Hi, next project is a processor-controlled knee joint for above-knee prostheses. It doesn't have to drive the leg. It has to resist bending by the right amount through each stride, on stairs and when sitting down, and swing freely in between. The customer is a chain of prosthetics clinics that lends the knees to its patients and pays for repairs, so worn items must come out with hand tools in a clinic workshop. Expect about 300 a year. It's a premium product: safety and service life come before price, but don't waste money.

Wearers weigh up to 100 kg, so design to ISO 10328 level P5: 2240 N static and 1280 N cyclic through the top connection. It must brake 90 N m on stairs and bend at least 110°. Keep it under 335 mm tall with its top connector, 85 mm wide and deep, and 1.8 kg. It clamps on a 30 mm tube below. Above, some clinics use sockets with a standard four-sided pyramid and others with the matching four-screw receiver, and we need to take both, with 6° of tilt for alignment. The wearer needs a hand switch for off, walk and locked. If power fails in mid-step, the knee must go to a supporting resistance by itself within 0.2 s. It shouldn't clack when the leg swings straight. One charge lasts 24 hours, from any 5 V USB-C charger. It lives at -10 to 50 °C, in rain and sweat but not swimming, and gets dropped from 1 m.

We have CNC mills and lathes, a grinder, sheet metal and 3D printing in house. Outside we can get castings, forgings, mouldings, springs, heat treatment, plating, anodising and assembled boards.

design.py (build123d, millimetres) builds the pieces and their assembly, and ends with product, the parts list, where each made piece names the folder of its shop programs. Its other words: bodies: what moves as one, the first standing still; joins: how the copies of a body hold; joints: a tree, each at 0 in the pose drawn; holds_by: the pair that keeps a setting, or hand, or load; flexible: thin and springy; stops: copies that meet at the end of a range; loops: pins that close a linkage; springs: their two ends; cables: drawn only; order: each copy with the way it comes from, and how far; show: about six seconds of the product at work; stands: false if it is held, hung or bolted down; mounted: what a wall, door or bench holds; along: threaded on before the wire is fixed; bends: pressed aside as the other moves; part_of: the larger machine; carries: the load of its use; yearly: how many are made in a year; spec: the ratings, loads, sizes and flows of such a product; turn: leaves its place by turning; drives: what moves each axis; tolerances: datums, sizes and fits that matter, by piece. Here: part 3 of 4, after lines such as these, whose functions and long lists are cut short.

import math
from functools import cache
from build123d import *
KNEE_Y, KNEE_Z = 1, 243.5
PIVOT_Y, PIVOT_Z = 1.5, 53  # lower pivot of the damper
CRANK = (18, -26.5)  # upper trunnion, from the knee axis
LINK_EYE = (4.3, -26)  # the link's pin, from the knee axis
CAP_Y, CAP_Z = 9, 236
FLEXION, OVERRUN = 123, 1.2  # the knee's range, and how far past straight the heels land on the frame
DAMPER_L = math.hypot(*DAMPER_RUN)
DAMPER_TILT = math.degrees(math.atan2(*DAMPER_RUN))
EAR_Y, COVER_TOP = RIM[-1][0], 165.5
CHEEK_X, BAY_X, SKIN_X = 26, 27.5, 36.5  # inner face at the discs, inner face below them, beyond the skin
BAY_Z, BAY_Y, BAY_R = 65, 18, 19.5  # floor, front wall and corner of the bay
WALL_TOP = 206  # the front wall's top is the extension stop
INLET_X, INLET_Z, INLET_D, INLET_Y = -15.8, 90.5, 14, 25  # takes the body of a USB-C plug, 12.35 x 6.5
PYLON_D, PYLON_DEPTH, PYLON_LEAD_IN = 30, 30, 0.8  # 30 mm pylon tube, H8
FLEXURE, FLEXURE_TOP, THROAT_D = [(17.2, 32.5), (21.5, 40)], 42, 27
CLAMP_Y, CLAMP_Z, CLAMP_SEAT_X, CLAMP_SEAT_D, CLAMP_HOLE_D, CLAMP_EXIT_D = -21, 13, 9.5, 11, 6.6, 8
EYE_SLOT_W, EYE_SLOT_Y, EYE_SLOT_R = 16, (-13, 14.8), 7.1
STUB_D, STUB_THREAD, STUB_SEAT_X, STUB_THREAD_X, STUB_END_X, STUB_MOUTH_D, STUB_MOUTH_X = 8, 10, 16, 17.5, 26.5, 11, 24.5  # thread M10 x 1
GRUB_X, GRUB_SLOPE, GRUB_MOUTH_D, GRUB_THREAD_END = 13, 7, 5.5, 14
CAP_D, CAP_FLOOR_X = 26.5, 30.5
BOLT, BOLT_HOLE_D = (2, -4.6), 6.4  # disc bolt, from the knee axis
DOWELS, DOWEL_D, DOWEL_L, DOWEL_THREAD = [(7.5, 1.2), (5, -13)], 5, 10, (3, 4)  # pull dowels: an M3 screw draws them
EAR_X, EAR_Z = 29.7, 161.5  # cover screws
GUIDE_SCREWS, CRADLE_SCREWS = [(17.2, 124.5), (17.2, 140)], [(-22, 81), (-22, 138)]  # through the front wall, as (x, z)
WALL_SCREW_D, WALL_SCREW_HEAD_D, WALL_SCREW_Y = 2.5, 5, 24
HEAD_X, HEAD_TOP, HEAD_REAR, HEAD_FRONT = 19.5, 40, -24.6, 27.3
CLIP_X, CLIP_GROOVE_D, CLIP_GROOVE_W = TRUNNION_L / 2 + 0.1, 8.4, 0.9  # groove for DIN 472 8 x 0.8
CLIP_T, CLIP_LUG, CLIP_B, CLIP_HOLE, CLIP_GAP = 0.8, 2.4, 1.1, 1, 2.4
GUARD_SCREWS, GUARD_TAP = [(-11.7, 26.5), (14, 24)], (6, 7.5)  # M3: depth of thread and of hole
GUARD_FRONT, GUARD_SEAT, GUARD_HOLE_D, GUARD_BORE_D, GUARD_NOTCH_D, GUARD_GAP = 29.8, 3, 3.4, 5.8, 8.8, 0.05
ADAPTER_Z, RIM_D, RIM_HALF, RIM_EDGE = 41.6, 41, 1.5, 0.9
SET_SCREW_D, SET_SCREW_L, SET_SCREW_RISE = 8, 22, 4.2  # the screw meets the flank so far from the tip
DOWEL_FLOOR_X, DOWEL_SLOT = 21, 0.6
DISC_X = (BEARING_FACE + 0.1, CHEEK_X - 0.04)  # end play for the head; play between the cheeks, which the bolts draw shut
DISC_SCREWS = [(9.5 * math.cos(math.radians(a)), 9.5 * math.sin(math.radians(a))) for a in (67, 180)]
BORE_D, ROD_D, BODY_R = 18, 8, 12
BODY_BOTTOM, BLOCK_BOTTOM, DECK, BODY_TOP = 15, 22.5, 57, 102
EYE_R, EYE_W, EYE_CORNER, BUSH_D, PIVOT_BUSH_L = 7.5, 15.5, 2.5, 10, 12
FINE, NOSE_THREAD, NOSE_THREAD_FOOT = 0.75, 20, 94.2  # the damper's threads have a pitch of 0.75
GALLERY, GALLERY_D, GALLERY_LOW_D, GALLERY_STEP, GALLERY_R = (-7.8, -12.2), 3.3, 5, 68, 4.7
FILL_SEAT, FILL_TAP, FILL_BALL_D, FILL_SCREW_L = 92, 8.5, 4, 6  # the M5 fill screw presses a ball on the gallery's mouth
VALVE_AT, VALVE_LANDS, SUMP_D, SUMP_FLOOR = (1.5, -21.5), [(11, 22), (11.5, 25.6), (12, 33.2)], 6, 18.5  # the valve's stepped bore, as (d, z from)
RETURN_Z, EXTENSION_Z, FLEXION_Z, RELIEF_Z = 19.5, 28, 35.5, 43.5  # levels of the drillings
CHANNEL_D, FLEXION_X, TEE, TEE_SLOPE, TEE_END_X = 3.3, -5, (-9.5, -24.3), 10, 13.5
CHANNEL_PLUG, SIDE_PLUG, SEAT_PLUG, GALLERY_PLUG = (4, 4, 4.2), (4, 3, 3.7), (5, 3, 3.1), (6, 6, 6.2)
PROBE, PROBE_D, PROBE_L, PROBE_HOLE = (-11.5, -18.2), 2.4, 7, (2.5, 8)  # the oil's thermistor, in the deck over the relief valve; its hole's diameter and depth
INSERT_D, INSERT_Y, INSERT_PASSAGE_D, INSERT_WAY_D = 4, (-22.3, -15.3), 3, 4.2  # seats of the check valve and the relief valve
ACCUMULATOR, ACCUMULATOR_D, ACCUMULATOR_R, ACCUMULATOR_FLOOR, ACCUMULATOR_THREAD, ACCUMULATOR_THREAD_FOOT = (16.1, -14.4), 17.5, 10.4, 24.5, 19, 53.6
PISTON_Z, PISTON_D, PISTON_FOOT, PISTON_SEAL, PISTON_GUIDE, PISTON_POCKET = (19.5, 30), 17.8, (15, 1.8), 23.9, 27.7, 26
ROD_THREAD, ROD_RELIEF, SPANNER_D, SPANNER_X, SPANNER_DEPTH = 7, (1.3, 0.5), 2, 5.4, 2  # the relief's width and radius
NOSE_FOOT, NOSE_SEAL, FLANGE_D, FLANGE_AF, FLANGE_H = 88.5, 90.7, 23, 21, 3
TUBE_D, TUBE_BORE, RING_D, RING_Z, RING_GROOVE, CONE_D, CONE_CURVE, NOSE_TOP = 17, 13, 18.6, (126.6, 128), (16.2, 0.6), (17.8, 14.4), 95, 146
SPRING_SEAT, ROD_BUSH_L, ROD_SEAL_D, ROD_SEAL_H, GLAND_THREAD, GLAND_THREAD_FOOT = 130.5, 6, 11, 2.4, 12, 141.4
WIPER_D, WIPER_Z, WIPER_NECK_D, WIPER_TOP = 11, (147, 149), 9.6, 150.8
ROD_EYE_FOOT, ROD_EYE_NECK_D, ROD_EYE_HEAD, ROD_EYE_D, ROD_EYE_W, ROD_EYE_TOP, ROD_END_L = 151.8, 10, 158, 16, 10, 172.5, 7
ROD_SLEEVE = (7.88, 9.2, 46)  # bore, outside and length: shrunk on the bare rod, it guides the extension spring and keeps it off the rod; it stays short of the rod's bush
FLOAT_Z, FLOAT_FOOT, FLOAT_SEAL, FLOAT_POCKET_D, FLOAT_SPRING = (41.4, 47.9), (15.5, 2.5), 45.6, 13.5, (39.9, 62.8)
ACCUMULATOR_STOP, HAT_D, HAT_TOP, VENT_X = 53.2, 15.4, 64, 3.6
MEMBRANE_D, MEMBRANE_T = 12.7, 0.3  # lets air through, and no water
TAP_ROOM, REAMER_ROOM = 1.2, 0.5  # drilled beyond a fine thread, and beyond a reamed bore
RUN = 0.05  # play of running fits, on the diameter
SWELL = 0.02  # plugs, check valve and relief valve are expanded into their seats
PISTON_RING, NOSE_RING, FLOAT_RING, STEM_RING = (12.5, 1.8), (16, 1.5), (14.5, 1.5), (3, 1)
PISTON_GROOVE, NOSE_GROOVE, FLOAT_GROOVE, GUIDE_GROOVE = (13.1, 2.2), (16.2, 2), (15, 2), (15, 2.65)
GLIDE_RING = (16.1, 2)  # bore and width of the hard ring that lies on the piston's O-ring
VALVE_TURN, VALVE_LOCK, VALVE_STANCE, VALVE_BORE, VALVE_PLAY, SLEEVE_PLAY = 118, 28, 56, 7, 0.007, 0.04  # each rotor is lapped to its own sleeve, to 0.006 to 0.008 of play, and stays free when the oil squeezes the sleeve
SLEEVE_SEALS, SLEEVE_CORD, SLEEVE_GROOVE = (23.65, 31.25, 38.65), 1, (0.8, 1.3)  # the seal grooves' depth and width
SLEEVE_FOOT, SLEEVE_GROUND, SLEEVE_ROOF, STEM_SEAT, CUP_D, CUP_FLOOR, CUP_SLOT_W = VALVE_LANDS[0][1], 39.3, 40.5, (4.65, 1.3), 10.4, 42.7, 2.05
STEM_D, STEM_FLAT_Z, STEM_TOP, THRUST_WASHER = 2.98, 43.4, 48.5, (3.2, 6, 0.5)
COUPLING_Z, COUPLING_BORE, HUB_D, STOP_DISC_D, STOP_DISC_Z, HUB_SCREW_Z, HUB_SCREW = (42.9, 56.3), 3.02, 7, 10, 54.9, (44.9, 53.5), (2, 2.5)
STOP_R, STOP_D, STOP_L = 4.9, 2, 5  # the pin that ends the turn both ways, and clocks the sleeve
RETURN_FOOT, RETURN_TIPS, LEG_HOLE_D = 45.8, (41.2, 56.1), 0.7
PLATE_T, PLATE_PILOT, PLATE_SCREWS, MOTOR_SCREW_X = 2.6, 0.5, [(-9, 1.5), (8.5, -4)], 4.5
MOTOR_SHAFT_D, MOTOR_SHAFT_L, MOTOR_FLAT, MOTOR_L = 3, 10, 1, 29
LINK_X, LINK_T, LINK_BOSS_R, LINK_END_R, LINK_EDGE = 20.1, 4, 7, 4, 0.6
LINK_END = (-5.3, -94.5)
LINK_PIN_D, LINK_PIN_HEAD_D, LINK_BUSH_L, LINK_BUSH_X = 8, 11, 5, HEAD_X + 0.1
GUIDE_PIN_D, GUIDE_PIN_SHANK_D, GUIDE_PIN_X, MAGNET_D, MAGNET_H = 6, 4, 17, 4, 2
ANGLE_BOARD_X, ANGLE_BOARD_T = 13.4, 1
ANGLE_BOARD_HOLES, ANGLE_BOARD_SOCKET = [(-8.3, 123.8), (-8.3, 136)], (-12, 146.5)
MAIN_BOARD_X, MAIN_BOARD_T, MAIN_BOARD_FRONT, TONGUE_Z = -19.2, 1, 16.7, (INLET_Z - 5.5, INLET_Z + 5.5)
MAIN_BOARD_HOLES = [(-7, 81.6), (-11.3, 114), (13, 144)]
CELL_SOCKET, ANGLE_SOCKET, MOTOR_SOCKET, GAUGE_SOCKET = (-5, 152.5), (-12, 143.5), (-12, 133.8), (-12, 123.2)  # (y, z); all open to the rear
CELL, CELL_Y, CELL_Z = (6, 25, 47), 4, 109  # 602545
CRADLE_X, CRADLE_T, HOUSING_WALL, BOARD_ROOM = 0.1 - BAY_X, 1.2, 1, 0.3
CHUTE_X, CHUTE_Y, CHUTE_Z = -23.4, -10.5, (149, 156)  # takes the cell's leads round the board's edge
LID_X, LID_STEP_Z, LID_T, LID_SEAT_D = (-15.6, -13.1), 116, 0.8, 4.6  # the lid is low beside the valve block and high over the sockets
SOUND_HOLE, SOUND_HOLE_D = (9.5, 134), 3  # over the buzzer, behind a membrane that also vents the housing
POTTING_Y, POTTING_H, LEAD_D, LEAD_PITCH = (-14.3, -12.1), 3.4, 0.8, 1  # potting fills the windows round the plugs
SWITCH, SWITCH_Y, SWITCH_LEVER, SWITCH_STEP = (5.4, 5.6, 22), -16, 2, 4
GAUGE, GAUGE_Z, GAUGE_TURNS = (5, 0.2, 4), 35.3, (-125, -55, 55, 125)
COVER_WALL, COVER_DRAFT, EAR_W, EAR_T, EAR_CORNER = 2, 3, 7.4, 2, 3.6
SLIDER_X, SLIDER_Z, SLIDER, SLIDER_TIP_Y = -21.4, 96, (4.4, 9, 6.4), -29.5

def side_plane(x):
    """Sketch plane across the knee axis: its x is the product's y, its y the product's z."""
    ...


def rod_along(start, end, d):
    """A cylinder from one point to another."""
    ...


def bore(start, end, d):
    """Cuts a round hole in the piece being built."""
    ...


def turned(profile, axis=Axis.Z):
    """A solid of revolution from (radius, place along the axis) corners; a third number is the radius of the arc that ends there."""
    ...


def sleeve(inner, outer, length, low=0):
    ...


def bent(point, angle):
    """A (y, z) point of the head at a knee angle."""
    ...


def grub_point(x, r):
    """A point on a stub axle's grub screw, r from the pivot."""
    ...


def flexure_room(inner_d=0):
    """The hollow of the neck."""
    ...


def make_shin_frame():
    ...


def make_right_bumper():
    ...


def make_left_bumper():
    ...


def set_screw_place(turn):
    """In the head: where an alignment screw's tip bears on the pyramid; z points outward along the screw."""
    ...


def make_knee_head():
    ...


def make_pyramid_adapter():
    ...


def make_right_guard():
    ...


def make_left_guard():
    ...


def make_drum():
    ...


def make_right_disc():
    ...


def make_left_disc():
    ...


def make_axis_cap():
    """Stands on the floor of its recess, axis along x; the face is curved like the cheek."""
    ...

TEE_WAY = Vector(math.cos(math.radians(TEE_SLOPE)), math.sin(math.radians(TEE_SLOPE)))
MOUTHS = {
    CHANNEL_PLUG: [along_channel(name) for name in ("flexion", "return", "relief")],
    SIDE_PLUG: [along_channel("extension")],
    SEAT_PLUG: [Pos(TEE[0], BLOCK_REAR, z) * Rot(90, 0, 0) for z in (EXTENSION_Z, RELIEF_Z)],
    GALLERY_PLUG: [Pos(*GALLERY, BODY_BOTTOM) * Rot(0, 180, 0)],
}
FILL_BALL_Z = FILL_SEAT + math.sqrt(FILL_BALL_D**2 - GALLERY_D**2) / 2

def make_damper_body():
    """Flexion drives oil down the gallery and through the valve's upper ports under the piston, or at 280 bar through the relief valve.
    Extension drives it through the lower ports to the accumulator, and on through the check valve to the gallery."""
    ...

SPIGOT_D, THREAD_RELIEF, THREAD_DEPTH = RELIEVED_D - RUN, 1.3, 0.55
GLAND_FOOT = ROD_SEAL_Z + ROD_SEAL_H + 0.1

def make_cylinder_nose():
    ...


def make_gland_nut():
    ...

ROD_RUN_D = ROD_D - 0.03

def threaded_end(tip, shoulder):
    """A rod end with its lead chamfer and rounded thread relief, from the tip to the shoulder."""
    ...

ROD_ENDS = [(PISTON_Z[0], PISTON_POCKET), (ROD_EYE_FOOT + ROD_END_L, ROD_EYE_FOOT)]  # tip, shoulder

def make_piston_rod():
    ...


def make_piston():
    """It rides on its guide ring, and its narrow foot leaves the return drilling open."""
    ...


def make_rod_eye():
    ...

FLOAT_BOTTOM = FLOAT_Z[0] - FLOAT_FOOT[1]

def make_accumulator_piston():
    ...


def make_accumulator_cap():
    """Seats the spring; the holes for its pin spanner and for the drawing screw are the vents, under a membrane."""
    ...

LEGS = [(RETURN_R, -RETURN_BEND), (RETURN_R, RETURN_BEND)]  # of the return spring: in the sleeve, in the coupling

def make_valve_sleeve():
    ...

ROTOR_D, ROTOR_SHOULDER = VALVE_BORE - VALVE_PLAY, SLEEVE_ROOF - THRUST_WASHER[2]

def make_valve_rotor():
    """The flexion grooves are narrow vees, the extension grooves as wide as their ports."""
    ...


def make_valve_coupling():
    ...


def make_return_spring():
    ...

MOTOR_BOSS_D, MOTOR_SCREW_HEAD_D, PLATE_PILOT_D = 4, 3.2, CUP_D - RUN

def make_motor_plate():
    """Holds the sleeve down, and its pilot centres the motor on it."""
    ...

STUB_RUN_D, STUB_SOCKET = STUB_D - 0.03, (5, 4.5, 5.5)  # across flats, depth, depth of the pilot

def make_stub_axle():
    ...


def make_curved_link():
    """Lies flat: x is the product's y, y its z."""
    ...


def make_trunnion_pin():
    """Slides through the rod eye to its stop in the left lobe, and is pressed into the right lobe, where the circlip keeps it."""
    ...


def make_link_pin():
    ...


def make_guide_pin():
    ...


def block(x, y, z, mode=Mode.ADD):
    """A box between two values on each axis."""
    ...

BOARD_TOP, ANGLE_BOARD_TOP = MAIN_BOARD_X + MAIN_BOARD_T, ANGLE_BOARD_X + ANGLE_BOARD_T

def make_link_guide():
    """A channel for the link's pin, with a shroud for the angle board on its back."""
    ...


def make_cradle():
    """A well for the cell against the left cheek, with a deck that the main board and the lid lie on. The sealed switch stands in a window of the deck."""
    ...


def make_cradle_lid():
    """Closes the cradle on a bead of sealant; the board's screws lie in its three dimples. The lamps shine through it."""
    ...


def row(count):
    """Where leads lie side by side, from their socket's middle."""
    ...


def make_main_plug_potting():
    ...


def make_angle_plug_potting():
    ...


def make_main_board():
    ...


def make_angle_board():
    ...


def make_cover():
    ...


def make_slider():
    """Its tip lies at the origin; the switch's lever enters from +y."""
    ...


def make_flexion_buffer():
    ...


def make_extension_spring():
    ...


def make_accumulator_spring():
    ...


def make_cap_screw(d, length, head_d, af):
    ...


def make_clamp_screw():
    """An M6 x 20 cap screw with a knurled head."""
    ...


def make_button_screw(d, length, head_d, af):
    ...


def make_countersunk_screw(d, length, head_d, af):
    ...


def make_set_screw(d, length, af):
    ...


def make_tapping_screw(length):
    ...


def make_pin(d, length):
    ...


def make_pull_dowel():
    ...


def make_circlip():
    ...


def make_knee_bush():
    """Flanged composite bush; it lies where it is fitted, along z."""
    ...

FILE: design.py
def make_bush(length):
    """Wrapped composite bush, with its joint at -y."""
    with BuildPart() as bush:
        Cylinder(BUSH_D / 2, length, align=(Align.CENTER, Align.CENTER, Align.MIN))
        chamfer(bush.edges().filter_by(GeomType.CIRCLE), 0.6, 0.6 * math.tan(math.radians(20)), reference=bush.faces().filter_by(GeomType.CYLINDER)[0])
        Cylinder(ROD_D / 2, 3 * length, mode=Mode.SUBTRACT)
        chamfer(bush.edges().filter_by(GeomType.CIRCLE).filter_by(lambda e: abs(e.radius - ROD_D / 2) < 0.01), 0.2)
        with Locations((0, -BUSH_D / 2, 0)):
            Box(0.18, BUSH_D, 3 * length, mode=Mode.SUBTRACT)
    return bush.part


def make_magnet():
    return turned([(0, 0), (MAGNET_D / 2, 0), (MAGNET_D / 2, MAGNET_H), (0, MAGNET_H)])


def make_o_ring(size):
    with BuildPart() as ring:
        Torus((size[0] + size[1]) / 2, size[1] / 2)
    return ring.part


def make_insert_valve():
    """Check valve or relief valve; it opens toward +z."""
    r, length = (INSERT_D + SWELL) / 2, INSERT_Y[1] - INSERT_Y[0]
    return turned([(0, 2), (1, 2), (1, 0), (r - 0.3, 0), (r, 0.6), (r, length - 0.6), (r - 0.3, length), (1.3, length), (1.3, length - 2), (0, length - 2)])


def make_expander(size):
    """A sleeve with its taper pin driven home, under the mouth of its seat."""
    d, length, depth = size
    r, top = (d + SWELL) / 2, length - depth
    return turned([(0, -depth), (r - 0.15, -depth), (r, REAMER_ROOM - depth), (r, top), (0.6 * r, top), (0.6 * r, top - 0.2), (0, top - 0.2)])


def make_fill_ball():
    with BuildPart() as ball:
        Sphere(FILL_BALL_D / 2)
    return ball.part


def make_thermistor():
    return turned([(0, 0), (PROBE_D / 2 - 0.3, 0), (PROBE_D / 2, 0.3), (PROBE_D / 2, PROBE_L), (0, PROBE_L)])


def make_membrane():
    return turned([(0, 0), (MEMBRANE_D / 2, 0), (MEMBRANE_D / 2, MEMBRANE_T), (0, MEMBRANE_T)])


def make_rod_seal():
    """Its lips look down, into the oil, and are drawn as they stand before fitting."""
    inner, outer, lip, spread = ROD_D / 2 + RUN, ROD_SEAL_D / 2, 0.4, 0.15
    return turned([(inner, 1.5), (inner - spread, 0), (inner + lip, 0), (inner + lip, 1.5), (outer - lip, 1.5), (outer - lip, 0), (outer + spread - RUN, 0), (outer, 1.5), (outer, ROD_SEAL_H), (inner, ROD_SEAL_H)])


def make_guide_ring():
    root, w = GUIDE_GROOVE
    with BuildPart() as ring:
        add(sleeve(root, BORE_D - RUN, w - 0.15, PISTON_GUIDE - (w - 0.15) / 2))
        block((-0.5, 0.5), (0, BORE_D), PISTON_Z, Mode.SUBTRACT)
    return ring.part


def make_wiper():
    (low, high), neck = WIPER_Z, WIPER_NECK_D / 2
    return turned([(ROD_RUN_D / 2, WIPER_TOP), (ROD_D / 2 + 0.3, high), (ROD_D / 2 + 0.3, low), (WIPER_D / 2, low), (WIPER_D / 2, high), (neck, high), (neck, WIPER_TOP - 0.6), (neck - 0.4, WIPER_TOP)])


def make_inlet_plug():
    """Along z from its inner face, with a tab to pull it by."""
    with BuildPart() as plug:
        add(turned([(0, 0), (INLET_D / 2 - 0.3, 0), (INLET_D / 2 + 0.1, 1), (INLET_D / 2 + 0.1, 3), (0, 3)]))
        with BuildSketch(Plane.XY.offset(3)):
            SlotOverall(8, 2, rotation=90)
        extrude(amount=4)
    return plug.part


def make_valve_motor():
    """Closed gearbox, motor and encoder, standing on its front plate."""
    with BuildPart() as motor:
        block((-6, 6), (-5, 5), (0, 9))
        add(rod_along((0, 0, 9), (0, 0, MOTOR_L - 5), 12))
        add(rod_along((0, 0, MOTOR_L - 5), (0, 0, MOTOR_L), 10))
        add(rod_along((0, 0, 0), (0, 0, -0.8), MOTOR_BOSS_D))
        bore((0, 0, -1), (0, 0, 4), MOTOR_SHAFT_D + 0.06)
        bore((0, 0, 1.5), (0, 0, 4.1), 6.8)
        for x in (MOTOR_SCREW_X, -MOTOR_SCREW_X):
            bore((x, 0, 0), (x, 0, 2), 1.6)
    return motor.part


def make_valve_motor_shaft():
    with BuildPart() as shaft:
        add(rod_along((0, 0, -MOTOR_SHAFT_L), (0, 0, 4), MOTOR_SHAFT_D))
        add(rod_along((0, 0, 1.6), (0, 0, 4), 6.6))
        block((-2, 2), (-2, -MOTOR_FLAT), (-MOTOR_SHAFT_L, -1), Mode.SUBTRACT)
    return shaft.part


def make_cell():
    with BuildPart() as cell:
        Box(*CELL)
        fillet(cell.edges().filter_by(Axis.Z), 1.8)
    return cell.part


def make_switch():
    with BuildPart() as switch:
        Box(*SWITCH)
        x, travel = SLIDER_X - MAIN_BOARD_X + SWITCH[0] / 2, SWITCH_STEP
        block((x - 1.05, x + 1.05), (-SWITCH[1] / 2, 0), (-travel - SWITCH_LEVER / 2, travel + SWITCH_LEVER / 2), Mode.SUBTRACT)
        block((x - 1.85, x + 1.85), (-2, 1), (-travel - 4.5, travel + 4.5), Mode.SUBTRACT)
    return switch.part


def make_switch_lever():
    with BuildPart() as lever:
        block((-1.8, 1.8), (-1.95, 0.95), (-4, 4))
        block((-SWITCH_LEVER / 2, SWITCH_LEVER / 2), (SLIDER_TIP_Y + SLIDER[1] - 5 - SWITCH_Y, 0), (-SWITCH_LEVER / 2, SWITCH_LEVER / 2))
    return lever.part


def flexure_radius(z):
    (r0, z0), (r1, z1) = FLEXURE
    return r0 + (r1 - r0) * (z - z0) / (z1 - z0)


def make_gauge():
    """A foil that follows the flexure's cone, at +y."""
    wide, thick, high = GAUGE
    edges = [(flexure_radius(z), z) for z in (GAUGE_Z - high / 2, GAUGE_Z + high / 2)]
    with BuildPart() as gauge:
        add(turned([*edges, *[(r - thick, z) for r, z in edges[::-1]]]))
        block((-wide / 2, wide / 2), (0, SKIN_X), (PYLON_DEPTH, FLEXURE_TOP), Mode.INTERSECT)
    return gauge.part


def gauge_point(turn, r):
    """A point on the way of a gauge's lead."""
    return (Rot(0, 0, turn) * Pos(0, r, GAUGE_Z)).position


def make_gauge_potting():
    """Fills the flexure's hollow over the gauges; water runs past it through the throat."""
    with BuildPart() as potting:
        add(flexure_room(THROAT_D))
        for turn in GAUGE_TURNS:
            add(Rot(0, 0, turn) * make_gauge(), mode=Mode.SUBTRACT)
            bore(gauge_point(turn, 0), gauge_point(turn, SKIN_X), LEAD_D)
    return potting.part


KNEE = Pos(0, KNEE_Y, KNEE_Z)
DAMPER = Pos(0, PIVOT_Y, PIVOT_Z) * Rot(-DAMPER_TILT, 0, 0)
VALVE = DAMPER * Pos(*VALVE_AT, 0)
FLOAT = DAMPER * Pos(*ACCUMULATOR, 0)
LINK = KNEE * Pos(0, *LINK_EYE)
OUTWARD = {1: Rot(0, 90, 0), -1: Rot(0, -90, 0)}  # z along +x or -x
REARWARD, FORWARD, DOWNWARD = Rot(90, 0, 0), Rot(-90, 0, 0), Rot(0, 180, 0)
SIDES = (1, -1)
SLEEVE_RINGS = [(d - 2 * SLEEVE_CORD, SLEEVE_CORD) for d, _ in VALVE_LANDS]

if __name__ == "__main__":
    cap, stub, cover_screw = make_axis_cap(), make_stub_axle(), make_cap_screw(2.5, 8, 4.5, 2)
    assembly = Compound(children=[
        Location() * make_shin_frame(),  # Shin frame-1
        KNEE * make_knee_head(),  # Knee head-1
        KNEE * Pos(0, -KNEE_Y, ADAPTER_Z) * make_pyramid_adapter(),  # Pyramid adapter-1
        *[KNEE * set_screw_place(turn) * Pos(0, 0, SET_SCREW_L) * make_set_screw(SET_SCREW_D, SET_SCREW_L, 4) for turn in (0, 90, 180, 270)],  # Alignment screw
        KNEE * make_right_guard(),  # Right guard-1
        KNEE * make_left_guard(),  # Left guard-1
        *[KNEE * Pos(s * (HEAD_X + GUARD_SEAT), *at) * OUTWARD[s] * make_cap_screw(3, 8, 5.5, 2.5) for s in SIDES for at in GUARD_SCREWS],  # Guard screw
        Pos(0, KNEE_Y, WALL_TOP) * make_right_bumper(),  # Right bumper-1
        Pos(0, KNEE_Y, WALL_TOP) * make_left_bumper(),  # Left bumper-1
        *[KNEE * OUTWARD[s] * make_knee_bush() for s in SIDES],  # Knee bush
        KNEE * make_drum(),  # Drum-1
        KNEE * make_right_disc(),  # Right disc-1
        KNEE * make_left_disc(),  # Left disc-1
        *[KNEE * Pos(s * (DISC_X[1] - 0.1), *at) * OUTWARD[s] * make_countersunk_screw(3, 25, 6.7, 2) for s in SIDES for at in DISC_SCREWS],  # Disc screw
        *[KNEE * Pos(s * CAP_FLOOR_X, *BOLT) * OUTWARD[s] * make_button_screw(6, 30, 10.5, 4) for s in SIDES],  # Disc bolt
        *[KNEE * Pos(s * DOWEL_FLOOR_X, *at) * OUTWARD[s] * make_pull_dowel() for s in SIDES for at in DOWELS],  # Disc dowel
        *[Pos(s * CAP_FLOOR_X, CAP_Y, CAP_Z) * Rot(0, 90 - 90 * s, 0) * cap for s in SIDES],  # Axis cap
        KNEE * Pos(0, *CRANK) * OUTWARD[1] * make_trunnion_pin(),  # Trunnion pin-1
        KNEE * Pos(CLIP_X + CLIP_GROOVE_W - CLIP_T, *CRANK) * OUTWARD[1] * make_circlip(),  # Trunnion circlip-1
        DAMPER * make_damper_body(),  # Damper body-1
        DAMPER * OUTWARD[1] * Pos(0, 0, -PIVOT_BUSH_L / 2) * make_bush(PIVOT_BUSH_L),  # Pivot bush-1
        *[Pos(0, PIVOT_Y, PIVOT_Z) * OUTWARD[s] * stub for s in SIDES],  # Stub axle
        *[Pos(grub_point(s * GRUB_X, STUB_RUN_D / 2 + 10)) * Rot(90 - GRUB_SLOPE, 0, 0) * make_set_screw(5, 10, 2.5) for s in SIDES],  # Stub grub screw
        DAMPER * make_cylinder_nose(),  # Cylinder nose-1
        DAMPER * Pos(0, 0, NOSE_SEAL) * make_o_ring(NOSE_RING),  # Nose O-ring-1
        DAMPER * Pos(0, 0, SPRING_SEAT) * make_bush(ROD_BUSH_L),  # Rod bush-1
        DAMPER * Pos(0, 0, GLAND_FOOT - ROD_SEAL_H) * make_rod_seal(),  # Rod seal-1
        DAMPER * make_gland_nut(),  # Gland nut-1
        DAMPER * make_wiper(),  # Rod wiper-1
        DAMPER * make_piston_rod(),  # Piston rod-1
        DAMPER * make_piston(),  # Piston-1
        DAMPER * Pos(0, 0, PISTON_SEAL) * make_o_ring(PISTON_RING),  # Piston O-ring-1
        DAMPER * Pos(0, 0, PISTON_SEAL - GLIDE_RING[1] / 2) * sleeve(GLIDE_RING[0], BORE_D, GLIDE_RING[1]),  # Piston glide ring-1
        DAMPER * make_guide_ring(),  # Piston guide ring-1
        DAMPER * Pos(0, 0, PISTON_Z[1]) * make_flexion_buffer(),  # Flexion buffer-1
        DAMPER * Pos(0, 0, PISTON_POCKET) * sleeve(*ROD_SLEEVE),  # Rod sleeve-1
        DAMPER * Pos(0, 0, PISTON_POCKET) * make_extension_spring(),  # Extension spring-1
        DAMPER * make_rod_eye(),  # Rod eye-1
        DAMPER * Pos(0, 0, DAMPER_L) * OUTWARD[1] * Pos(0, 0, -ROD_EYE_W / 2) * make_bush(ROD_EYE_W),  # Trunnion bush-1
        DAMPER * Pos(TEE[0], INSERT_Y[0], EXTENSION_Z) * FORWARD * make_insert_valve(),  # Check valve-1
        DAMPER * Pos(TEE[0], INSERT_Y[1], RELIEF_Z) * REARWARD * make_insert_valve(),  # Relief valve-1
        *[DAMPER * mouth * make_expander(SEAT_PLUG) for mouth in MOUTHS[SEAT_PLUG]],  # Seat plug
        *[DAMPER * mouth * make_expander(CHANNEL_PLUG) for mouth in MOUTHS[CHANNEL_PLUG]],  # Channel plug
        DAMPER * MOUTHS[SIDE_PLUG][0] * make_expander(SIDE_PLUG),  # Side plug-1
        DAMPER * MOUTHS[GALLERY_PLUG][0] * make_expander(GALLERY_PLUG),  # Gallery plug-1
        DAMPER * Pos(*GALLERY, FILL_BALL_Z) * make_fill_ball(),  # Fill ball-1
        DAMPER * Pos(*GALLERY, FILL_BALL_Z + FILL_BALL_D / 2 + FILL_SCREW_L) * make_set_screw(5, FILL_SCREW_L, 2.5),  # Fill screw-1
        DAMPER * Pos(*PROBE, DECK - PROBE_L) * make_thermistor(),  # Oil thermistor-1
        FLOAT * make_accumulator_piston(),  # Accumulator piston-1
        FLOAT * Pos(0, 0, FLOAT_SEAL) * make_o_ring(FLOAT_RING),  # Accumulator O-ring-1
        FLOAT * Pos(0, 0, FLOAT_SPRING[0]) * make_accumulator_spring(),  # Accumulator spring-1
        FLOAT * make_accumulator_cap(),  # Accumulator cap-1
        FLOAT * Pos(0, 0, HAT_TOP) * make_membrane(),  # Vent membrane-1
        VALVE * make_valve_sleeve(),  # Valve sleeve-1
        VALVE * Pos(0, 0, SLEEVE_SEALS[0]) * make_o_ring(SLEEVE_RINGS[0]),  # Lower sleeve O-ring-1
        VALVE * Pos(0, 0, SLEEVE_SEALS[1]) * make_o_ring(SLEEVE_RINGS[1]),  # Middle sleeve O-ring-1
        VALVE * Pos(0, 0, SLEEVE_SEALS[2]) * make_o_ring(SLEEVE_RINGS[2]),  # Upper sleeve O-ring-1
        VALVE * make_valve_rotor(),  # Valve rotor-1
        VALVE * Pos(0, 0, ROTOR_SHOULDER) * sleeve(*THRUST_WASHER),  # Thrust washer-1
        VALVE * Pos(0, 0, SLEEVE_ROOF + STEM_SEAT[1] / 2) * make_o_ring(STEM_RING),  # Stem O-ring-1
        VALVE * make_return_spring(),  # Return spring-1
        VALVE * make_valve_coupling(),  # Valve coupling-1
        *[VALVE * Pos(0, -MOTOR_FLAT - HUB_SCREW[1], z) * REARWARD * make_set_screw(*HUB_SCREW, 0.9) for z in HUB_SCREW_Z],  # Coupling screw
        VALVE * Pos(0, 0, DECK) * make_motor_plate(),  # Motor plate-1
        VALVE * Pos(0, -STOP_R, DECK + PLATE_T) * DOWNWARD * make_pin(STOP_D, STOP_L),  # Valve stop pin-1
        VALVE * Pos(0, 0, DECK + PLATE_T) * make_valve_motor(),  # Valve motor-1
        VALVE * Pos(0, 0, DECK + PLATE_T) * make_valve_motor_shaft(),  # Valve motor shaft-1
        *[VALVE * Pos(s * MOTOR_SCREW_X, 0, DECK + 0.1) * DOWNWARD * make_countersunk_screw(1.6, 4, 3, 0.9) for s in SIDES],  # Motor screw
        *[VALVE * Pos(*at, DECK + PLATE_T) * cover_screw for at in PLATE_SCREWS],  # Plate screw
        LINK * side_plane(LINK_X).location * make_curved_link(),  # Curved link-1
        LINK * OUTWARD[1] * Pos(0, 0, LINK_BUSH_X) * make_bush(LINK_BUSH_L),  # Link bush-1
        LINK * OUTWARD[1] * make_link_pin(),  # Link pin-1
        LINK * Pos(0, *LINK_END) * OUTWARD[1] * make_guide_pin(),  # Guide pin-1
        LINK * Pos(GUIDE_PIN_X, *LINK_END) * OUTWARD[1] * make_magnet(),  # Encoder magnet-1
        Location() * make_link_guide(),  # Link guide-1
        side_plane(ANGLE_BOARD_X).location * make_angle_board(),  # Angle encoder board-1
        *[Pos(ANGLE_BOARD_X, *at) * OUTWARD[-1] * make_tapping_screw(6.5) for at in ANGLE_BOARD_HOLES],  # Angle board screw
        Location() * make_cradle(),  # Cradle-1
        Pos(CRADLE_X + CRADLE_T + CELL[0] / 2, CELL_Y, CELL_Z) * make_cell(),  # Battery-1
        side_plane(MAIN_BOARD_X).location * make_main_board(),  # Main board-1
        Location() * make_cradle_lid(),  # Cradle lid-1
        Pos(LID_X[1] - LID_T, *SOUND_HOLE) * OUTWARD[-1] * make_membrane(),  # Vent membrane-2
        *[Pos(BOARD_TOP + LID_T, *at) * OUTWARD[1] * make_tapping_screw(6.5) for at in MAIN_BOARD_HOLES],  # Main board screw
        Location() * make_main_plug_potting(),  # Main plug potting-1
        Location() * make_angle_plug_potting(),  # Angle plug potting-1
        *[Pos(x, WALL_SCREW_Y, z) * FORWARD * make_tapping_screw(13) for x, z in GUIDE_SCREWS + CRADLE_SCREWS],  # Carrier screw
        Pos(MAIN_BOARD_X - SWITCH[0] / 2, SWITCH_Y, SLIDER_Z + SWITCH_STEP) * make_switch(),  # Mode switch-1
        Pos(SLIDER_X, SWITCH_Y, SLIDER_Z) * make_switch_lever(),  # Mode switch lever-1
        Pos(SLIDER_X, SLIDER_TIP_Y, SLIDER_Z) * make_slider(),  # Slider-1
        *[Rot(0, 0, turn) * make_gauge() for turn in GAUGE_TURNS],  # Strain gauge
        Location() * make_gauge_potting(),  # Gauge potting-1
        Pos(INLET_X, INLET_Y + 0.5, INLET_Z) * FORWARD * make_inlet_plug(),  # Inlet plug-1
        Location() * make_cover(),  # Cover-1
        *[Pos(s * EAR_X, EAR_Y - EAR_T, EAR_Z) * REARWARD * cover_screw for s in SIDES],  # Cover screw
        Pos(CLAMP_SEAT_X, CLAMP_Y, CLAMP_Z) * OUTWARD[1] * make_clamp_screw(),  # Clamp screw-1
    ])


def place(frame, x=0, y=0, z=0):
    """A point of a tilted frame, in the product."""
    return [round(v, 3) for v in (frame * Pos(x, y, z)).position]


def copies(name, count=1):
    return [f"{name}-{k + 1}" for k in range(count)]


def put(names, way=None, travel=0):
    names = names if isinstance(names, list) else [names]
    return {"put": names, "from": way, "travel": travel} if way else {"put": names}


def poured(name):
    return {"put": [name], "in_place": "poured"}


def from_both_sides(name, travel, each=1):
    return [put(copies(name, 2 * each)[k * each:(k + 1) * each], way, travel) for k, way in enumerate((RIGHT, LEFT))]


def made(folder, material, finish):
    return {"folder": folder, "material": material, "finish": finish}


def unit(name, material, finish, grams):
    return {"bought": name, "material": material, "finish": finish, "grams": grams}


def bush(length):
    return unit(f"wrapped composite bush 8 x 10 x {length}", "mild steel strip with sintered bronze and PTFE lining", "tin-plated steel", round(0.21 * length, 1))


def expander(size):
    d, length, _ = size
    return unit(f"expander plug {d} x {length}, aluminium sleeve with taper pin, 350 bar", "aluminium", "aluminium", round(0.002 * d * d * length, 2))


def potting(grams):
    return unit("soft polyurethane potting compound, re-enterable", "polyurethane", "black rubber", grams)


def o_ring(size):
    return {"bought": f"ORING {size[0]}x{size[1]}", "material": "rubber NBR"}


def thread(male, d, pitch, start, end):
    return {"male": male, "d": d, "pitch": pitch, "from": list(start), "to": list(end)}


def held(*features):
    return {"general": "ISO 2768-mK", "features": list(features)}


def stroke_at(angle):
    return math.dist(bent(CRANK, angle), (PIVOT_Y, PIVOT_Z)) - DAMPER_L


def pose(knee, valve):
    """The accumulator's piston follows the rod through the oil."""
    return {"knee": knee, "valve": valve, "accumulator": round(-stroke_at(knee) * (ROD_D / ACCUMULATOR_D) ** 2, 1)}


def lead(colour, d, *through):
    return {"d": d, "finish": f"{colour} plastic", "through": [list(point) for point in through]}


def cell_lead(shift, colour):
    """Up behind the main board and round its rear edge, inside the housing."""
    (y, z), x = CELL_SOCKET, CHUTE_X + HOUSING_WALL + 0.7
    return lead(colour, 0.9, ("shin", [x, CELL_Y + 2 * shift, CELL_Z + CELL[2] / 2], UP), ("shin", [x, y + 3, z + shift], REAR), ("shin", [x, y - 1, z + shift], REAR), ("shin", [MAIN_BOARD_X, y - 3.7, z + shift], RIGHT),
                ("shin", [BOARD_TOP + 2, y, z + shift], FRONT))


def out_of(socket, shift):
    """A lead's first points: from a socket of the main board straight through the potting."""
    return [("shin", [BOARD_TOP + POTTING_H / 2, y, socket[1] + shift], REAR) for y in (socket[0], POTTING_Y[0])]


def motor_lead(shift, colour):
    """A slack loop, for the damper swings."""
    (y, z), top = MOTOR_SOCKET, DECK + PLATE_T + MOTOR_L - 2.5
    return lead(colour, LEAD_D, *out_of(MOTOR_SOCKET, shift), ("shin", [-14.5, y - 6.5 - shift, z - 5], DOWN), ("shin", [-11, y - 6.5 - shift, z - 12], RIGHT),
                ("damper", place(VALVE, -9, -1 - shift, top - 9), ROD_END), ("damper", place(VALVE, -4.8, 0.5 - shift, top), RIGHT))


def thermistor_lead(shift):
    """Beside the motor's leads, and down to the deck."""
    y, z = MOTOR_SOCKET
    return lead("white", LEAD_D, *out_of(MOTOR_SOCKET, shift), ("shin", [-12.2, y - 6.5 - shift, z - 5], DOWN), ("damper", place(DAMPER, *PROBE, DECK + 4), EYE_END), ("damper", place(DAMPER, *PROBE, DECK), EYE_END))


def angle_lead(shift, colour):
    """Across the bay, behind the damper and over its motor."""
    (y, z), x, across = ANGLE_BOARD_SOCKET, ANGLE_BOARD_TOP + POTTING_H / 2, POTTING_Y[0] - 2.5
    return lead(colour, LEAD_D, *out_of(ANGLE_SOCKET, shift), ("shin", [LID_X[1], across, ANGLE_SOCKET[1] + shift], RIGHT), ("shin", [-4, across, z + shift], RIGHT), ("shin", [x - 3, across, z + shift], RIGHT),
                *[("shin", [x, end, z + shift], FRONT) for end in (POTTING_Y[0], y)])


def gauge_lead(shift, turn):
    """Down behind the housing, under the damper, behind its eye and through the potting."""
    outward, behind = place(Rot(0, 0, turn), y=1), EYE_SLOT_Y[0] + 2.5
    return lead("grey", LEAD_D, *out_of(GAUGE_SOCKET, shift), ("shin", [-17, -22.8 - shift, 113], DOWN), ("shin", [-17, -22.8 - shift, 78], DOWN),
                ("shin", [-6, -18.5 - shift, BAY_Z + 1.3], RIGHT), ("shin", [-shift, EYE_SLOT_Y[0], BAY_Z + 1.3], FRONT), ("shin", [-shift, behind, BAY_Z - 2], DOWN), ("shin", [-shift, behind, FLEXURE_TOP], DOWN),
                *[("shin", place(Pos(gauge_point(turn, r))), outward) for r in (THROAT_D / 2 - 1, flexure_radius(GAUGE_Z) - 0.5)])


RIGHT, LEFT, FRONT, REAR, UP, DOWN = [1, 0, 0], [-1, 0, 0], [0, 1, 0], [0, -1, 0], [0, 0, 1], [0, 0, -1]
ROD_END, EYE_END, DAMPER_REAR = [place(Rot(-DAMPER_TILT, 0, 0), *way) for way in (UP, DOWN, REAR)]
AL7075, AL6061, STAINLESS, HARDENING, ALLOY_STEEL = "aluminium 7075-T6", "aluminium 6061-T6", "stainless steel 303", "stainless steel 420", "alloy steel 42CrMo4"
BLACK, BLUE, BLUE_PAINT = "#1f2022 anodised", "#4a9fdb anodised", "#4a9fdb paint"
MOTOR = "12 mm coreless DC gear motor, 3 V 1.5 W, 50:1 spur gears, with closed Hall encoder"
MODE_SWITCH = "slide switch DP3T, right angle, sealed to IP67, 4 mm steps, 2 A"
PLUGS = [*copies("Seat plug", 2), *copies("Channel plug", 3), "Side plug-1", "Gallery plug-1"]
SLEEVE_O_RINGS = [f"{where} sleeve O-ring" for where in ("Lower", "Middle", "Upper")]
LOCKED = {
    "Shin frame-1": copies("Stub grub screw", 2),
    "Knee head-1": copies("Guard screw", 4),
    "Drum-1": copies("Disc bolt", 2) + copies("Disc screw", 4),
    "Damper body-1": ["Cylinder nose-1", "Accumulator cap-1", *copies("Plate screw", 2)],
    "Cylinder nose-1": ["Gland nut-1"],
    "Piston rod-1": ["Piston-1", "Rod eye-1"],
    "Valve coupling-1": copies("Coupling screw", 2),
    "Valve motor-1": copies("Motor screw", 2),
}

product = {
    "name": "Microprocessor-controlled hydraulic prosthetic knee",
    "yearly": 300,
    "pieces": {
        "Shin frame": {**made("shin_frame", AL7075, BLACK), "threads": [thread(False, STUB_THREAD, 1, (s * STUB_MOUTH_X, PIVOT_Y, PIVOT_Z), (s * (STUB_SEAT_X + 1.5), PIVOT_Y, PIVOT_Z)) for s in SIDES]},
        "Knee head": made("knee_head", AL7075, BLACK),
        "Pyramid adapter": made("pyramid_adapter", HARDENING, "stainless steel"),
        "Right guard": made("right_guard", AL6061, BLUE),
        "Left guard": made("left_guard", AL6061, BLUE),
        "Drum": made("drum", AL7075, "aluminium"),
        "Right disc": made("right_disc", HARDENING, "stainless steel"),
        "Left disc": made("left_disc", HARDENING, "stainless steel"),
        "Axis cap": made("axis_cap", "PA12", BLUE_PAINT),
        "Trunnion pin": made("trunnion_pin", HARDENING, "stainless steel"),
        "Right bumper": made("right_bumper", "TPU", "black rubber"),  # both of 95 Shore A
        "Left bumper": made("left_bumper", "TPU", "black rubber"),
        "Flexion buffer": made("flexion_buffer", "rubber NBR", "black rubber"),  # 90 Shore A

        "Damper body": {**made("damper_body", AL7075, "#0f5c9c anodised"),
                        "threads": [thread(False, NOSE_THREAD, FINE, (0, 0, BODY_TOP), (0, 0, NOSE_THREAD_FOOT)), thread(False, ACCUMULATOR_THREAD, FINE, (*ACCUMULATOR, DECK), (*ACCUMULATOR, ACCUMULATOR_THREAD_FOOT))]},
        "Stub axle": {**made("stub_axle", HARDENING, "stainless steel"), "threads": [thread(True, STUB_THREAD, 1, (0, 0, STUB_SEAT_X + 1.7), (0, 0, STUB_END_X))]},
        "Cylinder nose": {**made("cylinder_nose", STAINLESS, "polished stainless steel"),
                          "threads": [thread(True, NOSE_THREAD, FINE, (0, 0, NOSE_THREAD_FOOT + FINE), (0, 0, BODY_TOP - THREAD_RELIEF)), thread(False, GLAND_THREAD, FINE, (0, 0, NOSE_TOP), (0, 0, GLAND_THREAD_FOOT))]},
        "Gland nut": {**made("gland_nut", STAINLESS, "stainless steel"), "threads": [thread(True, GLAND_THREAD, FINE, (0, 0, GLAND_THREAD_FOOT + FINE), (0, 0, NOSE_TOP - THREAD_RELIEF))]},
        "Piston rod": {**made("piston_rod", ALLOY_STEEL, "chrome"), "threads": [thread(True, ROD_THREAD, FINE, (0, 0, tip), (0, 0, threaded_end(tip, shoulder)[3][1])) for tip, shoulder in ROD_ENDS]},
        "Piston": {**made("piston", "phosphor bronze", "bronze"), "threads": [thread(False, ROD_THREAD, FINE, (0, 0, PISTON_POCKET), (0, 0, PISTON_Z[0]))]},
        "Rod eye": {**made("rod_eye", ALLOY_STEEL, "nickel"), "threads": [thread(False, ROD_THREAD, FINE, (0, 0, ROD_EYE_FOOT), (0, 0, DAMPER_L - BUSH_D / 2))]},
        "Extension spring": made("extension_spring", "spring steel", "steel"),  # VDSiCr to EN 10270-2
        "Accumulator piston": made("accumulator_piston", AL6061, "aluminium"),
        "Accumulator spring": made("accumulator_spring", "spring steel", "zinc steel"),
        "Accumulator cap": {**made("accumulator_cap", AL6061, "aluminium"), "threads": [thread(True, ACCUMULATOR_THREAD, FINE, (0, 0, ACCUMULATOR_THREAD_FOOT + 0.1), (0, 0, DECK))]},
        "Valve sleeve": made("valve_sleeve", HARDENING, "stainless steel"),
        "Valve rotor": made("valve_rotor", HARDENING, "stainless steel"),
        "Valve coupling": made("valve_coupling", STAINLESS, "stainless steel"),
        "Return spring": made("return_spring", "spring steel", "steel"),
        "Motor plate": made("motor_plate", AL7075, "aluminium"),
        "Curved link": made("curved_link", AL7075, BLACK),
        "Link pin": made("link_pin", STAINLESS, "blackened steel"),
        "Guide pin": made("guide_pin", STAINLESS, "stainless steel"),
        "Link guide": made("link_guide", "PA12", "black plastic"),
        "Cradle": made("cradle", "PA12", "black plastic"),
        "Cradle lid": made("cradle_lid", "PA12", "#d9dcdf translucent plastic"),  # left undyed
        "Main board": made("main_board", "FR4", "black plastic"),
        "Angle encoder board": made("angle_board", "FR4", "black plastic"),
        "Slider": made("slider", "PA12", "white plastic"),
        "Cover": made("cover", "PC", "#0a2748 translucent plastic"),
        "Alignment screw": {"bought": "ISO4026 M8x22", "finish": "stainless steel"},
        "Guard screw": {"bought": "ISO4762 M3x8", "finish": "stainless steel"},
        "Cover screw": {"bought": "ISO4762 M2.5x8", "finish": "stainless steel"},
        "Plate screw": {"bought": "ISO4762 M2.5x8", "finish": "stainless steel"},
        "Clamp screw": {"bought": "ISO4762 M6x20", "finish": "stainless steel"},
        "Disc screw": {"bought": "ISO10642 M3x25", "finish": "blackened steel"},
        "Disc bolt": {"bought": "ISO7380 M6x30"},
        "Disc dowel": unit("hardened pull dowel 5 m6 x 10 with M3 thread, steel, DIN 7979", "hardened steel, 60 HRC", "ground steel", 1.3),
        "Stub grub screw": {"bought": "ISO4026 M5x10", "finish": "blackened steel"},
        "Fill screw": {"bought": "ISO4026 M5x6"},
        "Fill ball": {"bought": "BALL 4"},
        "Gallery plug": expander(GALLERY_PLUG),
        "Seat plug": expander(SEAT_PLUG),
        "Channel plug": expander(CHANNEL_PLUG),
        "Side plug": expander(SIDE_PLUG),
        "Trunnion circlip": {**unit("bore circlip DIN 472 8 x 0.8, groove 8.4 x 0.9", "stainless spring steel 301", "stainless steel", 0.14), "flexible": True},
        "Coupling screw": {"bought": "ISO4026 M2x2.5"},
        "Valve stop pin": unit("hardened dowel pin 2 m6 x 5, steel, ISO 8734", "hardened steel, 60 HRC", "ground steel", 0.12),
        "Motor screw": {**unit("countersunk socket screw M1.6 x 4, A2", "stainless steel 304", "stainless steel", 0.07), "threads": [thread(True, 1.6, 0.35, (0, 0, -0.7), (0, 0, -4))]},
        "Angle board screw": {"bought": "TAPPING 2.2x6.5"},
        "Main board screw": {"bought": "TAPPING 2.2x6.5"},
        "Carrier screw": {"bought": "TAPPING 2.2x13", "finish": "blackened steel"},
        "Knee bush": unit("flanged composite bush 28 x 32 x 8.5, flange 37", "mild steel strip with sintered bronze and PTFE lining", "tin-plated steel", 16.5),
        "Pivot bush": bush(PIVOT_BUSH_L),
        "Trunnion bush": bush(ROD_EYE_W),
        "Rod bush": bush(ROD_BUSH_L),
        "Link bush": bush(LINK_BUSH_L),
        "Thrust washer": unit("ptfe washer M3, 3.2 x 6 x 0.5", "ptfe", "white plastic", 0.02),
        "Nose O-ring": o_ring(NOSE_RING),  # this one and the sleeve's are of 90 Shore A
        **{name: o_ring(size) for name, size in zip(SLEEVE_O_RINGS, SLEEVE_RINGS)},
        "Piston O-ring": o_ring(PISTON_RING),
        "Accumulator O-ring": o_ring(FLOAT_RING),
        "Stem O-ring": o_ring(STEM_RING),
        "Piston glide ring": unit("piston glide ring 18 x 16.1 x 2, hard polyurethane, 400 bar", "TPU", "#d8c9a0 plastic", 0.1),
        "Piston guide ring": {**unit("split guide ring 18 x 15 x 2.5, bronze-filled PTFE", "ptfe", "#7a5a34 plastic", 0.6), "flexible": True},
        "Rod seal": {**unit("spring-energised PTFE rod seal 8 x 11 x 2.4, 350 bar", "ptfe", "black plastic", 0.2), "flexible": True},
        "Rod wiper": unit("snap-in rod wiper 8 x 11 x 3.8, NBR", "rubber NBR", "black rubber", 0.15),
        "Rod sleeve": unit("PTFE heat-shrink sleeve 8 x 0.6, 46 long", "ptfe", "white plastic", 1.6),
        "Vent membrane": unit("self-adhesive vent membrane 12.7 mm, oleophobic acrylic on nylon fleece, IP67", "PA6", "black plastic", 0.03),
        "Oil thermistor": unit("NTC thermistor probe 10 kilohm, 2.4 x 7, sealed, to 150 C", "stainless steel 304", "stainless steel", 0.15),
        "Check valve": unit("insert check valve 4 mm, 350 bar, opens at 0.1 bar", STAINLESS, "stainless steel", 0.5),
        "Relief valve": unit("insert relief valve 4 mm, opens at 280 bar", STAINLESS, "stainless steel", 0.5),
        "Inlet plug": unit("silicone blanking plug 14 mm with pull tab", "silicone", "black rubber", 0.6),
        "Valve motor": {**unit(MOTOR, "steel", "steel", 13), "threads": [thread(False, 1.6, 0.35, (s * MOTOR_SCREW_X, 0, 0), (s * MOTOR_SCREW_X, 0, 2)) for s in SIDES]},
        "Valve motor shaft": unit(MOTOR, "steel", "steel", 1),
        "Encoder magnet": {"bought": "MAGNET 4x2"},
        "Battery": unit("lithium polymer pouch cell 602545, 3.7 V 0.7 Ah, with protection board and thermistor", "lithium polymer cell", "aluminium", 14),
        "Mode switch": unit(MODE_SWITCH, "steel", "steel", 1.6),
        "Mode switch lever": unit(MODE_SWITCH, "PA6", "black plastic", 0.2),
        "Strain gauge": unit("foil strain gauge, half bridge of two grids at 90 degrees, 1 kilohm", "polyimide", "#b5792a plastic", 0.02),
        "Gauge potting": potting(7),
        "Main plug potting": potting(0.2),
        "Angle plug potting": potting(0.06),
    },
    "bodies": {
        "shin": [],
        # The fitter tilts the adapter with its four screws, up to 7 degrees each way; then it moves with the head
        "head": ["Knee head-1", "Pyramid adapter-1", *copies("Alignment screw", 4), "Right guard-1", "Left guard-1", *copies("Guard screw", 4),
                 *copies("Knee bush", 2), "Trunnion pin-1", "Trunnion circlip-1", "Link pin-1", "Right bumper-1", "Left bumper-1"],
        "damper": ["Damper body-1", "Pivot bush-1", "Cylinder nose-1", "Nose O-ring-1", "Rod bush-1", "Rod seal-1", "Gland nut-1", "Rod wiper-1", "Extension spring-1", "Check valve-1", "Relief valve-1",
                   *PLUGS, "Fill ball-1", "Fill screw-1", "Oil thermistor-1", "Accumulator spring-1", "Accumulator cap-1", "Vent membrane-1",
                   "Valve sleeve-1", *[f"{ring}-1" for ring in SLEEVE_O_RINGS], "Stem O-ring-1", "Thrust washer-1",
                   "Return spring-1", "Motor plate-1", "Valve stop pin-1", "Valve motor-1", *copies("Motor screw", 2), *copies("Plate screw", 2)],
        "rod": ["Piston rod-1", "Piston-1", "Piston O-ring-1", "Piston glide ring-1", "Piston guide ring-1", "Flexion buffer-1", "Rod sleeve-1", "Rod eye-1", "Trunnion bush-1"],
        "link": ["Curved link-1", "Link bush-1", "Guide pin-1", "Encoder magnet-1"],
        "rotor": ["Valve rotor-1", "Valve coupling-1", *copies("Coupling screw", 2), "Valve motor shaft-1"],
        "float": ["Accumulator piston-1", "Accumulator O-ring-1"],
        "slider": ["Slider-1", "Mode switch lever-1"],
    },
    "joins": [
        *[[liner, "Knee head-1", "press"] for liner in copies("Knee bush", 2)],
        *[[insert, "Shin frame-1", "press"] for insert in [*copies("Disc dowel", 4), "Inlet plug-1"]],
        *[[cap, "Shin frame-1", "glue"] for cap in copies("Axis cap", 2)], ["Battery-1", "Cradle-1", "glue"],  # a soft adhesive that peels off for service
        # Plugs, check valve and relief valve slip in, and an expander driven into each swells it against its seat
        *[[insert, "Damper body-1", "press"] for insert in ("Pivot bush-1", "Check valve-1", "Relief valve-1", *PLUGS)], ["Rod sleeve-1", "Piston rod-1", "press"],
        ["Trunnion pin-1", "Knee head-1", "press"], ["Trunnion bush-1", "Rod eye-1", "press"], ["Rod bush-1", "Cylinder nose-1", "press"], ["Link bush-1", "Curved link-1", "press"],
        ["Valve stop pin-1", "Motor plate-1", "glue"], ["Link pin-1", "Knee head-1", "glue"], ["Guide pin-1", "Curved link-1", "glue"], ["Encoder magnet-1", "Guide pin-1", "glue"],
        ["Right bumper-1", "Knee head-1", "glue"], ["Left bumper-1", "Knee head-1", "glue"], ["Flexion buffer-1", "Piston-1", "glue"], ["Oil thermistor-1", "Damper body-1", "glue"],
        *[[part, "Shin frame-1", "glue"] for part in [*copies("Strain gauge", 4), "Gauge potting-1"]],
        ["Vent membrane-1", "Accumulator cap-1", "glue"], ["Vent membrane-2", "Cradle lid-1", "glue"],
        # Soft polyurethane, which peels off for service: beads under the lid and round switch, inlet socket and angle board, and the potting of the plugs
        ["Cradle lid-1", "Cradle-1", "glue"], ["Angle encoder board-1", "Link guide-1", "glue"], ["Main plug potting-1", "Cradle lid-1", "glue"], ["Angle plug potting-1", "Link guide-1", "glue"],
        ["Mode switch-1", "Main board-1", "solder"], ["Slider-1", "Mode switch lever-1", "glue"],
        # Thread lock, which tools undo. The fitter adds it to the alignment and clamp screws
        *[[screw, nut, "glue"] for nut, screws in LOCKED.items() for screw in screws],
    ],
    "joints": [
        {"name": "knee", "type": "hinge", "on": "shin", "moves": "head", "at": place(KNEE), "axis": RIGHT, "range": [0, FLEXION], "holds_by": "load"},
        {"name": "damper swing", "type": "hinge", "on": "shin", "moves": "damper", "at": place(DAMPER), "axis": RIGHT, "range": [-3.5, 3.1]},
        {"name": "stroke", "type": "slide", "on": "damper", "moves": "rod", "at": place(DAMPER, z=SPRING_SEAT), "axis": ROD_END, "range": [0, round(stroke_at(FLEXION) + 0.05, 1)]},
        {"name": "link swing", "type": "hinge", "on": "head", "moves": "link", "at": place(LINK, LINK_X), "axis": RIGHT, "range": [-FLEXION - 9.4, 0]},
        {"name": "valve", "type": "hinge", "on": "damper", "moves": "rotor", "at": place(VALVE, z=FLEXION_Z), "axis": ROD_END, "range": [0, VALVE_TURN]},
        {"name": "accumulator", "type": "slide", "on": "damper", "moves": "float", "at": place(FLOAT, z=FLOAT_Z[0]), "axis": ROD_END,
         "range": [ACCUMULATOR_FLOOR - FLOAT_BOTTOM, ACCUMULATOR_STOP - FLOAT_Z[1]], "holds_by": "load"},  # the oil ties it to the stroke
        {"name": "mode", "type": "slide", "on": "shin", "moves": "slider", "at": [SLIDER_X, SWITCH_Y, SLIDER_Z], "axis": UP, "range": [0, 2 * SWITCH_STEP], "holds_by": ["Mode switch-1", "Mode switch lever-1"]},  # off, walk, locked
    ],
    "loops": [
        {"between": ["rod", "head"], "at": place(KNEE, 0, *CRANK), "axis": RIGHT},
        {"between": ["shin", "link"], "type": "slot", "at": place(LINK, GUIDE_PIN_X + 1, *LINK_END), "axis": RIGHT, "along": UP},
    ],
    "stops": [
        {"joint": "knee", "at": 0, "between": ["Left bumper-1", "Shin frame-1"]},
        {"joint": "knee", "at": FLEXION, "between": ["Right guard-1", "Shin frame-1"]},  # the left guard lands with it
        *[{"joint": "valve", "at": turn, "between": ["Valve coupling-1", "Valve stop pin-1"]} for turn in (0, VALVE_TURN)],
    ],
    "bends": [["Flexion buffer-1", "Cylinder nose-1"]],
    "springs": [
        {"copy": "Extension spring-1", "from": ["rod", place(DAMPER, z=PISTON_POCKET)], "to": ["damper", place(DAMPER, z=SPRING_SEAT)]},
        {"copy": "Accumulator spring-1", "from": ["float", place(FLOAT, z=FLOAT_SPRING[0])], "to": ["damper", place(FLOAT, z=FLOAT_SPRING[1])]},
        {"copy": "Return spring-1", "from": ["damper", place(VALVE, *LEGS[0], RETURN_TIPS[0])], "to": ["rotor", place(VALVE, *LEGS[1], RETURN_TIPS[1])]},
    ],
    # The wearer moves the knee; the controller moves only the valve, whose spring, seal and thrust washer ask 0.032 N m at most.
    "drives": [{"joint": "valve", "by": ["Valve motor-1", "Valve motor shaft-1"], "rated": 0.04, "peak": 0.1, "speed": 900}],
    # Rails. VBUS: 5 V, 0.25 A from the USB-C inlet to the charger; the inlet's data pair lets the fitter set the knee. VBAT: 3.7 V, 1 A peak from the cell through fuse and mode switch.
    # +3V3: 3.3 V from the regulator, for processor, sensors, encoder and gauges: 0.03 A peak, and 12 mA on average, for they are woken in turn.
    # A day takes 0.29 Ah for these, and 0.2 Ah for two hours of the valve's work, of the cell's 0.7.
    # Cell: plus, minus and thermistor to its socket BT1. Valve motor: two cores from the bridge U5 (0.9 A peak) and a four-core ribbon from its encoder to timer inputs, all on J3, with the pair from the oil's thermistor to an analogue input.
    # Knee angle: supply, ground and the I2C pair of the Hall sensors, on J4. Strain gauges: a three-core lead from each to the bridge converter U6, on J5.
    # The mode switch cuts VBAT, and with it the drive. Then, as with a flat cell or a processor in reset, the bridge lets go and the spring turns the valve to stance. There is no brake or fan.
    "cables": [
        *[cell_lead(shift, colour) for shift, colour in ((1.25, "red"), (0, "black"), (-1.25, "yellow"))],
        *[motor_lead(shift, colour) for shift, colour in zip(row(4)[1:], ("red", "black", "grey"))], thermistor_lead(row(4)[0]),
        *[angle_lead(shift, colour) for shift, colour in zip(row(3), ("red", "grey", "black"))],
        *[gauge_lead(shift, turn) for shift, turn in zip(row(4), GAUGE_TURNS)],
    ],
    # The damper is filled under vacuum at 20 C, with its valve open, its eyes on a gauge of the straight knee's length, and the accumulator's piston drawn up by an M3 screw to 16.1 under the cap's top.
    # Ball and fill screw close it; then the M3 screw comes out and the membrane goes on. The leads are plugged in before their potting; the oil isn't drawn
    "order": [
        {"group": "nose", "steps": [put("Cylinder nose-1"), put("Rod bush-1", ROD_END, 20), put("Rod seal-1", ROD_END, 15), put("Gland nut-1", ROD_END, 12), put("Rod wiper-1", ROD_END, 6), put("Nose O-ring-1", EYE_END, 8)]},
        {"group": "eye", "steps": [put("Rod eye-1"), put("Trunnion bush-1", RIGHT, 16)]},
        {"group": "rod", "steps": [put("Piston rod-1"), put("Rod sleeve-1", ROD_END, 137), put("Piston-1", EYE_END, 14), put("Piston O-ring-1", EYE_END, 10), put("Piston glide ring-1", EYE_END, 10),
                                   put("Piston guide ring-1", ROD_END, 135), put("Flexion buffer-1", ROD_END, 135), put("Extension spring-1", ROD_END, 137), put("@nose", ROD_END, 78), put("@eye", ROD_END, 12)]},
        {"group": "rotor", "steps": [put("Valve rotor-1"), put("Thrust washer-1", ROD_END, 12), put("Stem O-ring-1", ROD_END, 12)]},
        {"group": "motor", "steps": [put("Motor plate-1"), put("Valve stop pin-1", ROD_END, 8), put(["Valve motor-1", "Valve motor shaft-1"], ROD_END, 14), put(copies("Motor screw", 2), EYE_END, 14)]},
        {"group": "coupling", "steps": [put("Valve coupling-1"), put(copies("Coupling screw", 2), DAMPER_REAR, 8)]},
        # The coupling is turned to wind the return spring before the motor goes on; its screws are tightened through the sleeve's slot
        {"group": "valve", "steps": [put("Valve sleeve-1"), put("@rotor", EYE_END, 30), put("Return spring-1", ROD_END, 20), put("@coupling", ROD_END, 18),
                                     put("@motor", ROD_END, 12), *[put(f"{ring}-1", EYE_END, 20) for ring in SLEEVE_O_RINGS[::-1]]]},
        {"group": "float", "steps": [put("Accumulator piston-1"), put("Accumulator O-ring-1", ROD_END, 8)]},
        {"group": "damper", "steps": [put("Damper body-1"), put("Pivot bush-1", LEFT, 22), put(["Check valve-1", "Relief valve-1"], DAMPER_REAR, 20),
                                      put(copies("Seat plug", 2) + copies("Channel plug", 2), DAMPER_REAR, 8), put("Channel plug-3", ROD_END, 52),
                                      put("Side plug-1", place(Rot(-DAMPER_TILT, 0, 0), *-TEE_WAY), 8), put("Gallery plug-1", EYE_END, 32), put("@float", ROD_END, 66),
                                      put("Accumulator spring-1", ROD_END, 64), put("Accumulator cap-1", ROD_END, 54), put("@valve", ROD_END, 84), put(copies("Plate screw", 2), ROD_END, 56),
                                      put("Oil thermistor-1", ROD_END, 56), put("@rod", ROD_END, 86), put("Fill ball-1", ROD_END, 14), put("Fill screw-1", ROD_END, 10), put("Vent membrane-1", ROD_END, 44)]},
        {"group": "link", "steps": [put("Curved link-1"), put("Link bush-1", LEFT, 8), put("Guide pin-1", LEFT, 10), put("Encoder magnet-1", LEFT, 5)]},
        {"group": "head", "steps": [put("Knee head-1"), put(["Right bumper-1", "Left bumper-1"], DOWN, 8), put("Knee bush-2", LEFT, 25), put("Drum-1", RIGHT, 48), put("Knee bush-1", RIGHT, 25),
                                    put("Right disc-1", RIGHT, 25), put("Left disc-1", LEFT, 25), *from_both_sides("Disc screw", 35, 2),
                                    put("@damper", EYE_END, 25), put("Trunnion pin-1", RIGHT, 52), put("Trunnion circlip-1", RIGHT, 12), put("@link", RIGHT, 20), put("Link pin-1", RIGHT, 25)]},
        {"group": "guide", "steps": [put("Link guide-1"), put("Angle encoder board-1", LEFT, 5), put(copies("Angle board screw", 2), LEFT, 8)]},
        {"group": "board", "steps": [put("Main board-1"), put(["Mode switch-1", "Mode switch lever-1"], LEFT, 8)]},
        {"group": "lid", "steps": [put("Cradle lid-1"), put("Vent membrane-2", LEFT, 8)]},
        {"group": "cradle", "steps": [put("Cradle-1"), put("Battery-1", RIGHT, 10), put("@board", RIGHT, 10), put("@lid", RIGHT, 10), put(copies("Main board screw", 3), RIGHT, 12)]},
        put("Shin frame-1"), *[{"put": [gauge], "path": [place(Rot(0, 0, turn), y=-10), [0, 0, -45]]} for gauge, turn in zip(copies("Strain gauge", 4), GAUGE_TURNS)], poured("Gauge potting-1"),
        {"put": ["@head"], "turn": {"at": place(DAMPER), "axis": RIGHT, "angle": 3}, "path": [[0, 0, 21], [0, -72, 0]]},
        *from_both_sides("Disc bolt", 40), *from_both_sides("Disc dowel", 20, 2), *from_both_sides("Stub axle", 40),
        put(copies("Stub grub screw", 2), place(Rot(90 - GRUB_SLOPE, 0, 0), z=1), 30),
        {"put": ["@guide"], "path": [[0, 0, 8], [0, -55, 0]]}, {"put": ["@cradle"], "path": [[0, -8.5, 0], [0, 0, 29], [0, -50, 0]]}, put(copies("Carrier screw", 4), FRONT, 30), put("Inlet plug-1", FRONT, 16),
        poured("Main plug potting-1"), poured("Angle plug potting-1"), put("Cover-1", REAR, 40), put(copies("Cover screw", 2), REAR, 38), put("Slider-1", REAR, 16),
